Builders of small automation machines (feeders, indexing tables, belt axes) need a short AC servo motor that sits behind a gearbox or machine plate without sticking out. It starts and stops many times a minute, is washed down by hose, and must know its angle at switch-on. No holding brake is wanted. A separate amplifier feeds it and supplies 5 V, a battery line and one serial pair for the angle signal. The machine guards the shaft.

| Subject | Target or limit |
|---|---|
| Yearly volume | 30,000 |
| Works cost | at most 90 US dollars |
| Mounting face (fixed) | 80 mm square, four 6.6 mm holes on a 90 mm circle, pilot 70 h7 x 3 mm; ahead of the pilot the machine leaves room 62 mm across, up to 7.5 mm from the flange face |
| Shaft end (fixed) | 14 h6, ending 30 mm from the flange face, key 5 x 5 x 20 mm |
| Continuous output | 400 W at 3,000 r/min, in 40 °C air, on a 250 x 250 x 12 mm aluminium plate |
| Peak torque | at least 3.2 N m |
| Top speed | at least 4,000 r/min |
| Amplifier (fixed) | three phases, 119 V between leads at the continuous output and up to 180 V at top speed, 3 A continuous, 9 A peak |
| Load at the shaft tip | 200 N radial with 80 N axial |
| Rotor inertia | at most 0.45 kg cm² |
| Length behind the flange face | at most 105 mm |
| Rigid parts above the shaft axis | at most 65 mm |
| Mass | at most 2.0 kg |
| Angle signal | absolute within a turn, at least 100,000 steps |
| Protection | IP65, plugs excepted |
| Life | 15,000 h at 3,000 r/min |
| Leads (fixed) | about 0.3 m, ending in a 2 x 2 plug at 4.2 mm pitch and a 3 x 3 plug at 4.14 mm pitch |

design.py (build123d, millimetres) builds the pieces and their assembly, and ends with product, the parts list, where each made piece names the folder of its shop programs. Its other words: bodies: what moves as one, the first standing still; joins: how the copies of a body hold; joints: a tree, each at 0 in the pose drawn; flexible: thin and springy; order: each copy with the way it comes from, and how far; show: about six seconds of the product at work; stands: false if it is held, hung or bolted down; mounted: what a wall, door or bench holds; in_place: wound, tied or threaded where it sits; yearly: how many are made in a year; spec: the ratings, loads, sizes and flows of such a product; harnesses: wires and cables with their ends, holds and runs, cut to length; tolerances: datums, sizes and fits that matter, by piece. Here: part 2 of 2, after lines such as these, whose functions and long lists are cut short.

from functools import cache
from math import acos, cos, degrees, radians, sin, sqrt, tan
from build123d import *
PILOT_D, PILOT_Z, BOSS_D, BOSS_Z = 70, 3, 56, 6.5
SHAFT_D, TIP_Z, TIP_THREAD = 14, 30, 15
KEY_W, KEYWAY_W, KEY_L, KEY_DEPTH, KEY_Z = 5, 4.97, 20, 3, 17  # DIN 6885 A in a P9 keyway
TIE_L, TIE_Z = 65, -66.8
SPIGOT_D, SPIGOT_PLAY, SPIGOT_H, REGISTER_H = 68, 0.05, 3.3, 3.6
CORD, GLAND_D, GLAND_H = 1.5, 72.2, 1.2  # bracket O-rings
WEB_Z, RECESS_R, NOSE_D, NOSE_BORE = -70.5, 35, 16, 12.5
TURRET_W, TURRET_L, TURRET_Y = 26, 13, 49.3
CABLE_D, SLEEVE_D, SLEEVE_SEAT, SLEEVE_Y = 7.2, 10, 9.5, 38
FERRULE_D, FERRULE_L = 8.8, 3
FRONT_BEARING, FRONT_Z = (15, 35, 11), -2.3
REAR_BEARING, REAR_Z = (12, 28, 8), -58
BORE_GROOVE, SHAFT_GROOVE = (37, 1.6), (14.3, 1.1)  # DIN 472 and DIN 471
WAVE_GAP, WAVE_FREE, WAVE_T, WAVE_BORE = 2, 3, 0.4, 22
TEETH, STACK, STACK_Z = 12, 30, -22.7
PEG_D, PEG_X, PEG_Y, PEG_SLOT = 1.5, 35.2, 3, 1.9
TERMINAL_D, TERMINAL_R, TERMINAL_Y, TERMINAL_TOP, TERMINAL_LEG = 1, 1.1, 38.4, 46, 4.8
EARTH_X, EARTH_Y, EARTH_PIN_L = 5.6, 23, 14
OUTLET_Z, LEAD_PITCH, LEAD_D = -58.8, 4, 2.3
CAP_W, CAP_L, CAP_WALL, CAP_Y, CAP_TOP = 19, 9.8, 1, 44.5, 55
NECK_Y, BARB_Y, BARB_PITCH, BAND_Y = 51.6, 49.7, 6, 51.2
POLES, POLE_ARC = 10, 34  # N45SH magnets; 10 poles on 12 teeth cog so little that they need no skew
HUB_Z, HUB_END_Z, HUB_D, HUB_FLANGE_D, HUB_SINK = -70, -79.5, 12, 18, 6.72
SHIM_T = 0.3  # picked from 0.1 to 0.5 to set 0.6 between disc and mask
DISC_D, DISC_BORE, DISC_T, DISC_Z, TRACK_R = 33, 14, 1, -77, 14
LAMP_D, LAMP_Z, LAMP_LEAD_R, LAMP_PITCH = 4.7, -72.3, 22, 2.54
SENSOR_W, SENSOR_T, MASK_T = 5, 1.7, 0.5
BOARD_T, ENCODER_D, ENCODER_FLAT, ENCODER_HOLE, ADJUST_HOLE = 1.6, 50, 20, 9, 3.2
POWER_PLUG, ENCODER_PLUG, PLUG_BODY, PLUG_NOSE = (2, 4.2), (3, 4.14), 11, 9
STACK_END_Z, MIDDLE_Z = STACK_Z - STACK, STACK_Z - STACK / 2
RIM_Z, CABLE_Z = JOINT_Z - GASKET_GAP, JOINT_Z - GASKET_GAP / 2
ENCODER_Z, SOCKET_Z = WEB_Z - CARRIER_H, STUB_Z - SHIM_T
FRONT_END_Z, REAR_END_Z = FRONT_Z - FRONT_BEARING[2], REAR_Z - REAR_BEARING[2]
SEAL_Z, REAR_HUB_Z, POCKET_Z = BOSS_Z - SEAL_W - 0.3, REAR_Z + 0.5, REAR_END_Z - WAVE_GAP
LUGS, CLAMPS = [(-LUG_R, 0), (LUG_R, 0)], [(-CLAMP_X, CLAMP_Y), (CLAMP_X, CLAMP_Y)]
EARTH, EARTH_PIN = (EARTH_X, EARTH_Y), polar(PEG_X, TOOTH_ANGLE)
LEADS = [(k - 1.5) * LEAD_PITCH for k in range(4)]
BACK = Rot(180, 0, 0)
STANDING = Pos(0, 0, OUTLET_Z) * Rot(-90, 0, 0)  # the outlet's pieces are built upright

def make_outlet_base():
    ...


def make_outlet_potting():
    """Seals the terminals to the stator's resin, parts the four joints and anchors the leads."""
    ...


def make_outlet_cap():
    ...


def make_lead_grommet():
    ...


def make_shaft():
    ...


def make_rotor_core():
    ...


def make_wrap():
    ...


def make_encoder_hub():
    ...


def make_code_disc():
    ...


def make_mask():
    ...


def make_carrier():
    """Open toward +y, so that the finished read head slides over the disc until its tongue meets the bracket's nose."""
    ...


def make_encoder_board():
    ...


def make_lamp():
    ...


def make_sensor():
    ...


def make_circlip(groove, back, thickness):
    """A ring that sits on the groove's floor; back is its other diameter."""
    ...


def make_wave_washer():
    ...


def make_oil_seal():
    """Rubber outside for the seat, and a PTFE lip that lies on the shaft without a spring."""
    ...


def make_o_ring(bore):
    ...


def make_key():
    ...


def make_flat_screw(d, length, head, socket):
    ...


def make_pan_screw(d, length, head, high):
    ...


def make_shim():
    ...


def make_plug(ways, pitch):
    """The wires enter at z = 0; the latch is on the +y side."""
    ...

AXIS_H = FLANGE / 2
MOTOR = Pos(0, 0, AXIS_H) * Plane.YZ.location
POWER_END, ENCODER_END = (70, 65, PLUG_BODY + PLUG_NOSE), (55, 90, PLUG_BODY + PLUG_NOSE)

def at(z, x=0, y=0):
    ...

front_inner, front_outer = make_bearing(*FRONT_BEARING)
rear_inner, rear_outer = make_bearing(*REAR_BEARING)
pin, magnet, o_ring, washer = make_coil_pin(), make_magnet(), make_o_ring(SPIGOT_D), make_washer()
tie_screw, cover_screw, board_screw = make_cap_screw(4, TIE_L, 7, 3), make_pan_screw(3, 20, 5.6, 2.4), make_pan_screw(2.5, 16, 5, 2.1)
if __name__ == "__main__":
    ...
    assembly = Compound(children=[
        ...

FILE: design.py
        at(WEB_Z - 0.4, *EARTH) * BACK * make_pan_screw(3, 6, 5.6, 2.4),  # Earth screw-1
        MOTOR * STANDING * make_outlet_base(),  # Outlet base-1
        MOTOR * STANDING * make_outlet_potting(),  # Outlet potting-1
        MOTOR * STANDING * make_lead_grommet(),  # Lead grommet-1
        MOTOR * STANDING * make_outlet_cap(),  # Outlet cap-1
        MOTOR * make_shaft(),  # Shaft-1
        at(KEY_Z, SHAFT_D / 2 - KEY_DEPTH) * Rot(0, 90, 0) * make_key(),  # Key-1
        at(STACK_END_Z) * make_rotor_core(),  # Rotor core-1
        *[at(STACK_END_Z) * Rot(0, 0, k * 360 / POLES) * magnet for k in range(POLES)],  # Magnet
        at(STACK_END_Z) * make_wrap(),  # Wrap-1
        at(FRONT_END_Z) * front_inner,  # Front bearing inner-1
        at(FRONT_END_Z) * front_outer,  # Front bearing outer-1
        at(REAR_END_Z) * rear_inner,  # Rear bearing inner-1
        at(REAR_END_Z) * rear_outer,  # Rear bearing outer-1
        at(FRONT_END_Z - 1.5) * make_circlip(BORE_GROOVE[0], 31, 1.5),  # Bore ring-1
        at(FRONT_Z) * make_circlip(SHAFT_GROOVE[0], 18.4, 1),  # Shaft ring-1
        at(REAR_END_Z - (WAVE_GAP + WAVE_T) / 2) * make_wave_washer(),  # Wave washer-1
        at((REAR_Z + REAR_END_Z) / 2) * make_o_ring(REAR_BEARING[1]),  # Bearing O-ring-1
        at(SEAL_Z) * make_oil_seal(),  # Oil seal-1
        at(SOCKET_Z) * make_shim(),  # Hub shim-1
        MOTOR * make_encoder_hub(),  # Encoder hub-1
        at(DISC_Z) * BACK * make_code_disc(),  # Code disc-1
        at(HUB_END_Z) * BACK * make_flat_screw(3, 8, HUB_SINK, 2),  # Hub screw-1
        MOTOR * make_carrier(),  # Carrier-1
        at(LAMP_Z, 0, -TRACK_R) * Rot(0, 0, 90) * BACK * make_lamp(),  # Lamp-1
        at(ENCODER_Z) * BACK * make_encoder_board(),  # Encoder board-1
        at(ENCODER_Z, 0, -TRACK_R) * make_sensor(),  # Sensor-1
        at(ENCODER_Z + SENSOR_T, 0, -TRACK_R) * make_mask(),  # Mask-1
        *[at(ENCODER_Z - BOARD_T, *xy) * BACK * board_screw for xy in LUGS],  # Board screw
        Pos(POWER_END) * BACK * make_plug(*POWER_PLUG),  # Power plug-1
        Pos(ENCODER_END) * BACK * make_plug(*ENCODER_PLUG),  # Encoder plug-1
    ])


def copies(name, count, first=1):
    return [f"{name}-{k}" for k in range(first, first + count)]


def made(name, material, finish):
    return {name: {"folder": name.lower().replace(" ", "_"), "material": material, "finish": finish}}


def put(names, way, travel):
    return {"put": names.split(", ") if isinstance(names, str) else names, "from": way, "travel": travel}


def tooth_steps(k):
    pinned = {"group": f"pinned cap {k}", "steps": [{"put": [f"Rear insulator-{k}"]}, put(copies("Coil pin", 2, 2 * k - 1), REAR, 12)]}  # the pins stand in the mould
    return [pinned, {"group": f"tooth {k}", "steps": [
        {"put": [f"Core segment-{k}"]}, put(f"Front insulator-{k}", FRONT, 6), put(f"@pinned cap {k}", REAR, 6),
        put(copies("Slot liner", 2, 2 * k - 1), FRONT, 40), {"put": [f"Coil-{k}"], "in_place": "wound"}]}]


FRONT, REAR, TOP = [1, 0, 0], [-1, 0, 0], [0, 0, 1]
EACH_TOOTH = range(1, TEETH + 1)
MAGNETS = copies("Magnet", POLES)
MOULDED_IN = [*copies("Core segment", TEETH), *copies("Coil", TEETH), *copies("Front insulator", TEETH), *copies("Rear insulator", TEETH),
              *copies("Slot liner", 2 * TEETH), *copies("Coil pin", 2 * TEETH), *copies("Lead terminal", 3), "Connection board-1", "Earth strap-1", "Earth pin-1"]
PLASTIC = "PBT-GF30 V0"

PHASES = [("V", 2, "white"), ("W", 3, "black"), ("U", 1, "red"), ("PE", 4, "green")]  # net, pin of the plug and colour, in the outlet's order
SIGNALS = [("MR", 1, "blue"), ("MRR", 2, "white"), ("BAT", 3, "orange"), ("+5V", 7, "red"), ("GND", 8, "black"), ("SCREEN", 9, "green")]  # in the board's order; SCREEN is the braid's drain wire
PLUGGED_LAST = {"after": "Encoder plug-1", "fitted_in_place": True}  # the housings go on once the leads are through their grommets
power_lead = {
    "name": "Power lead", "after": "Cover screw-4",  # hooked in and soldered while the terminals stand free; base, grommet and cap then slide down the leads
    "ends": {**{net: {"on": on, "by": "solder", "at": [OUTLET_Z, y, AXIS_H + TERMINAL_TOP], "out": TOP}
                for on, y, (net, _, _) in zip([*copies("Lead terminal", 3), "Earth strap-1"], LEADS, PHASES)},
             "plug": {"on": "Power plug-1", "drawn": "Power plug-1", "by": "Mini-Fit 2x2", "at": POWER_END, "out": TOP, "row": FRONT, **PLUGGED_LAST}},
    "holds": {**{f"{name} {net}": {"by": by, "at": [OUTLET_Z, y, AXIS_H + high], "along": TOP, "after": "Outlet cap-1"} for y, (net, _, _) in zip(LEADS, PHASES)
                 for name, by, high in (("anchor", "Outlet potting-1", NECK_Y - 2), ("seal", "Lead grommet-1", NECK_Y + 1))},
              "sleeve": {"at": [-55, 1, 106], "along": [0.5, 0.35, 0.8]}},
    "runs": [*[[net, 2.6, f"anchor {net}", 3, f"seal {net}", length, "sleeve"] for length, (net, _, _) in zip((17, 14.8, 14.4, 15.2), PHASES)],
             {"via": ["sleeve", 275, [-39, 11, 126], [10, 37, 152], [60, 60, 125], "plug"], "cover": "sleeve"}],
    "wires": [[net, f"{net}.1", f"plug.{pin}", f"AWG19 {colour}", 0 if net == "PE" else 2.7] for net, pin, colour in PHASES]}
encoder_lead = {
    "name": "Encoder cable", "after": "Cover gasket-1",
    "ends": {"board": {"board": "Encoder board-1", "ref": "J1"},
             "jacket": {"by": "strip", "at": [CABLE_Z, 0, AXIS_H + RECESS_R - FERRULE_L - 0.5], "along": TOP},
             "plug": {"on": "Encoder plug-1", "drawn": "Encoder plug-1", "by": "Mini-Fit 3x3", "at": ENCODER_END, "out": TOP, "row": FRONT, **PLUGGED_LAST}},
    "holds": {"ferrule": {"by": "Cable ferrule-1", "at": [CABLE_Z, 0, AXIS_H + RECESS_R - FERRULE_L / 2], "along": TOP},  # crimped on the jacket
              "grommet": {"by": "Cover gasket-1", "at": [CABLE_Z, 0, AXIS_H + TURRET_Y - 5], "along": TOP}},
    "runs": [["board", 25, "jacket"], ["jacket", 2, "ferrule", 10.8, "grommet", 305, [-69, 3, 104], [-57, 11, 125], [-5, 48, 152], [45, 83, 125], "plug"]],
    "wires": [[net, f"board.{k}", f"jacket.{k}", f"AWG26 {colour}", 0.1] for k, (net, _, colour) in enumerate(SIGNALS, 1)],
    "cables": [{"kind": "3x2x0.14 screened cable", "d": CABLE_D, "from": "jacket", "to": "plug",
                "cores": [[net, str(k), str(pin), colour, 0.1] for k, (net, pin, colour) in enumerate(SIGNALS, 1)]}]}

product = {
    "name": "Flat AC servo motor 400 W",
    "yearly": 30000,
    "pieces": {
        **made("Front bracket", "aluminium A380", "#17181b paint"),  # its turned face and pilot are bright
        **made("Rear bracket", "aluminium A380", "#17181b paint"),
        **made("Stator body", "BMC", "#2c2c29 plastic"),
        **made("Cover", PLASTIC, "#1b1c20 plastic"),
        **made("Cover gasket", "rubber NBR", "black rubber"),
        **made("Label", "polyester film", "#d9dde3 plastic"),
        **made("Core segment", "electrical steel M270-35A", "steel"),
        **made("Front insulator", PLASTIC, "#e8e2d0 plastic"),  # class B, like the liner
        **made("Rear insulator", "PPS-GF40", "#8a6f4a plastic"),  # bears the soldering of its pins
        **made("Slot liner", "polyester film", "#eeeade plastic"),
        **made("Coil", "copper winding", "copper"),
        **made("Coil pin", "brass C260", "tin"),
        **made("Connection board", "FR4", "green plastic"),
        **made("Lead terminal", "brass C260", "tin"),
        **made("Earth strap", "brass C260", "tin"),
        **made("Outlet base", PLASTIC, "#1b1c20 plastic"),
        **made("Outlet potting", "cast epoxy", "black plastic"),
        **made("Outlet cap", "PA6 V0", "#1b1c20 plastic"),
        **made("Lead grommet", "rubber NBR", "black rubber"),
        **made("Shaft", "steel C45", "steel"),
        **made("Rotor core", "free-cutting steel 11SMnPb30", "steel"),
        **made("Magnet", "magnet NdFeB", "nickel"),
        **made("Wrap", "insulation winding", "#c9b56a plastic"),
        **made("Encoder hub", "aluminium 6061-T6", "aluminium"),
        **made("Code disc", "soda-lime glass", "clear"),
        **made("Mask", "soda-lime glass", "clear"),
        **made("Carrier", "PPS-GF40", "black plastic"),
        **made("Encoder board", "FR4", "green plastic"),
        "Front bearing inner": {"bought": "BEARING 6202"}, "Front bearing outer": {"bought": "BEARING 6202"},  # 6202-2RZ/C3, since the shaft runs warmer than the flange
        "Rear bearing inner": {"bought": "BEARING 6001"}, "Rear bearing outer": {"bought": "BEARING 6001"},  # 6001-2RZ
        "Bore ring": {"bought": "retaining ring DIN 472 35 x 1.5", "material": "spring steel", "finish": "blackened steel", "flexible": True},
        "Shaft ring": {"bought": "retaining ring DIN 471 15 x 1", "material": "spring steel", "finish": "blackened steel", "flexible": True},
        "Wave washer": {"bought": f"wave spring washer for a 28 mm bearing, {WAVE_T} thick, {WAVE_FREE} free, 65 N at 2.2", "material": "spring steel", "finish": "blackened steel", "flexible": True},
        "Oil seal": {"bought": "oil seal 15 x 30 x 7 with PTFE lip, rubber-covered outside", "material": "rubber NBR", "finish": "black rubber", "grams": 6},
        "O-ring": {"bought": f"ORING {SPIGOT_D}x{CORD}"},
        "Bearing O-ring": {"bought": f"ORING {REAR_BEARING[1]}x{CORD}"},
        "Key": {"bought": "parallel key DIN 6885 A 5 x 5 x 20", "material": "steel C45", "finish": "steel"},
        "Tie screw": {"bought": f"ISO4762 M4x{TIE_L}"},
        "Cover screw": {"bought": "ISO7045 M3x20"},
        "Turret screw": {"bought": "ISO7045 M2.5x8"},
        "Earth screw": {"bought": "ISO7045 M3x6"},
        "Board screw": {"bought": "ISO7045 M2.5x16"},
        "Hub screw": {"bought": "ISO10642 M3x8"},
        "Washer": {"bought": "ISO7089 M3"},
        "Spring washer": {"bought": "spring washer DIN 127 B 3", "material": "spring steel", "finish": "zinc steel"},
        "Hub shim": {"bought": f"shim ring DIN 988 3 x 6 x {SHIM_T}", "material": "spring steel", "finish": "steel"},
        "Earth lock washer": {"bought": "toothed lock washer DIN 6797 A 3.2", "material": "spring steel", "finish": "zinc steel"},
        "Earth pin": {"bought": f"spring pin ISO 8752 {PEG_D} x {EARTH_PIN_L}, tinned", "material": "spring steel", "finish": "tin"},
        "Cable ferrule": {"bought": f"crimp ferrule for a {CABLE_D} mm cable", "material": "brass C260", "finish": "tin"},
        "Power plug": {"bought": "Mini-Fit 2x2 plug housing with crimp contacts", "material": "PA6", "finish": "#ece9dd plastic", "grams": 2},
        "Encoder plug": {"bought": "nine-way plug housing, 3 x 3 at 4.14 pitch, with crimp contacts", "material": "PA6", "finish": "black plastic", "grams": 4},
        "Lamp": {"bought": "infrared LED 850 nm 20 mA, TO-46 with lens and 24 mm leads", "finish": "gold", "grams": 0.3},
        "Sensor": {"bought": "photodiode array for nonius encoders, 3.3 V, optical QFN 5 x 5", "finish": "black plastic", "grams": 0.1},
    },
    "bodies": {"frame": ["Front bracket-1"],
               "rotor": ["Shaft-1", "Key-1", "Rotor core-1", *MAGNETS, "Wrap-1", "Front bearing inner-1", "Rear bearing inner-1", "Shaft ring-1",
                         "Hub shim-1", "Encoder hub-1", "Code disc-1", "Hub screw-1"]},
    "joins": [
        *[[f"Core segment-{k}", f"Core segment-{k % TEETH + 1}", "weld"] for k in EACH_TOOTH],  # laser seams in the outer grooves, stopped short of the insulators
        *[[name, "Stator body-1", "overmould"] for name in MOULDED_IN],
        *[[pin, other, how] for k in EACH_TOOTH for pin in copies("Coil pin", 2, 2 * k - 1)
          for other, how in ((f"Rear insulator-{k}", "overmould"), (f"Coil-{k}", "solder"), ("Connection board-1", "solder"))],
        *[[terminal, "Connection board-1", "solder"] for terminal in copies("Lead terminal", 3)],
        ["Earth pin-1", "Core segment-1", "press"], ["Earth pin-1", "Connection board-1", "solder"], ["Earth pin-1", "Earth strap-1", "solder"],
        ["Outlet base-1", "Stator body-1", "glue"], ["Outlet potting-1", "Stator body-1", "glue"], ["Outlet potting-1", "Outlet base-1", "glue"],
        ["Outlet cap-1", "Outlet base-1", "snap"], ["Label-1", "Stator body-1", "glue"],
        ["Rotor core-1", "Shaft-1", "press"], ["Key-1", "Shaft-1", "press"],
        *[[magnet, other, "glue"] for magnet in MAGNETS for other in ("Rotor core-1", "Wrap-1")],
        ["Front bearing inner-1", "Shaft-1", "press"], ["Rear bearing inner-1", "Shaft-1", "press"], ["Oil seal-1", "Front bracket-1", "press"],
        ["Bore ring-1", "Front bracket-1", "snap"], ["Shaft ring-1", "Shaft-1", "snap"],
        ["Code disc-1", "Encoder hub-1", "glue"], ["Lamp-1", "Carrier-1", "glue"], ["Lamp-1", "Encoder board-1", "solder"],
        ["Sensor-1", "Encoder board-1", "solder"], ["Mask-1", "Sensor-1", "glue"], ["Encoder board-1", "Carrier-1", "glue"],
        ["Front bearing outer-1", "Front bracket-1", "glue"],  # retaining compound: no creep, and no end float in the ring's groove
        ["Hub screw-1", "Shaft-1", "glue"], *[[screw, "Front bracket-1", "glue"] for screw in copies("Tie screw", 4)],  # thread locker
        *[[screw, "Rear bracket-1", "glue"] for screw in copies("Board screw", 2) + copies("Cover screw", 4) + copies("Turret screw", 2)]],
    "joints": [{"name": "shaft", "type": "hinge", "on": "frame", "moves": "rotor", "at": [0, 0, AXIS_H], "axis": FRONT}],
    "order": [
        *[step for k in EACH_TOOTH for step in tooth_steps(k)],
        {"group": "connections", "steps": [{"put": ["Connection board-1"]}, put(copies("Lead terminal", 3), FRONT, 10)]},
        {"group": "stator", "steps": [
            {"put": ["@tooth 1"]}, *[put(f"@tooth {k}", FRONT, 55) for k in EACH_TOOTH[1:]],
            put("Earth pin-1", REAR, 15), put("@connections", REAR, 20), put("Earth strap-1", REAR, 15),
            put("Stator body-1", FRONT, 70)]},  # the body is moulded round the rest, not slid on
        {"group": "rotor", "steps": [  # a comb jig sets the magnets' pitch; once wrapped, the rotor is balanced to G2.5 with putty in its dishes
            {"put": ["Shaft-1"]}, put("Rotor core-1", REAR, 60), put(MAGNETS, REAR, 60),  # magnets are laid on radially
            {"put": ["Wrap-1"], "in_place": "wound"}, put("Rear bearing inner-1, Rear bearing outer-1", REAR, 25)]},
        {"group": "rear end", "steps": [{"put": ["Rear bracket-1"]}, put("Wave washer-1", FRONT, 15), put("Bearing O-ring-1", FRONT, 8)]},  # grease holds the washer
        {"group": "sensor board", "steps": [{"put": ["Encoder board-1"]}, put("Sensor-1", FRONT, 5), put("Mask-1", FRONT, 5)]},
        {"group": "read head", "steps": [  # on a master nose the board is shifted until the mask lies true within 0.01, then bonded; the head is tested as a unit
            {"put": ["Carrier-1"]}, put("Lamp-1", FRONT, 15), put("@sensor board", REAR, 10)]},
        {"put": ["Front bracket-1"]}, put("Front bearing inner-1, Front bearing outer-1", REAR, 20), put("Bore ring-1", REAR, 8),
        put("@rotor", REAR, 50), put("Shaft ring-1", FRONT, 35), put("O-ring-1", REAR, 75), put("@stator", REAR, 80),
        put("O-ring-2", REAR, 16), put("@rear end", REAR, 25), put(copies("Tie screw", 4), REAR, 80),
        put("Earth lock washer-1", REAR, 10), put("Earth screw-1", REAR, 20),
        put("Hub shim-1", REAR, 15), put("Encoder hub-1", REAR, 15), put("Hub screw-1", REAR, 15),
        put("Code disc-1", REAR, 8),  # nudged on the turning shaft until its centring ring runs true within 0.005 under a microscope, then cured by UV
        {"put": ["@read head"], "path": [[0, 0, -10.5], [-20, 0, 0]]}, put(copies("Board screw", 2), REAR, 22),
        put("Cover gasket-1", REAR, 20), put("Cable ferrule-1", REAR, 15), put("Cover-1", REAR, 20), put(copies("Turret screw", 2), REAR, 20),
        put(copies("Washer", 4), REAR, 10), put(copies("Spring washer", 4), REAR, 10), put(copies("Cover screw", 4), REAR, 30),
        put("Outlet base-1", TOP, 12), {"put": ["Outlet potting-1"], "in_place": "poured"}, put("Lead grommet-1", TOP, 5), put("Outlet cap-1", TOP, 12),
        put("Oil seal-1", FRONT, 35), put("Key-1", [0, 1, 0], 8), put("Label-1", [0, -1, 0], 5), put("Power plug-1, Encoder plug-1", FRONT, 10)],
    "harnesses": [power_lead, encoder_lead],
    "show": [{"move": {"shaft": 90}, "seconds": 0.8}, {"move": {"shaft": 180}, "seconds": 0.8}, {"move": {"shaft": 1620}, "seconds": 3, "steady": True},
             {"move": {"shaft": 1440}, "seconds": 1.2}],
    "spec": {"volts": 119, "watts": 400, "ip": 65, "grams": 1700, "size": [None, None, AXIS_H + CAP_TOP],  # fed and fused by its amplifier; the plugs aren't sealed
             "work": [{"drive": "shaft", "by": "motor", "out": "shaft", "travel": 360, "newtons": 1270, "rated": 1370}],  # at 2.7 A; the peak is 3800
             "loads": [{"on": "Shaft-1", "newtons": 245, "way": [0, 0, -1], "at": [TIP_Z, 0, AXIS_H]}, {"on": "Shaft-1", "newtons": 98, "way": REAR, "at": [TIP_Z, 0, AXIS_H]},
                       {"joint": "shaft", "newton_metres": 3.8}],
             "mates": [["Front bracket-1", "servo 80", [0, 0, AXIS_H], FRONT], ["Shaft-1", "keyed shaft 14"], ["Shaft-1", "shaft seat 6202"], ["Shaft-1", "shaft seat 6001"],
                       ["Front bracket-1", "housing seat 6202"], ["Rear bracket-1", "housing seat 6001"]]},
    "tolerances": {"Shaft": {"features": [{"at": [0, SHAFT_D / 2, KEY_Z], "size": "h6"}]},
                   "Front bracket": {"features": [{"at": [0, PILOT_D / 2, PILOT_Z / 2], "size": "h7"}]}},
    "stands": False, "mounted": ["Front bracket-1"],
}
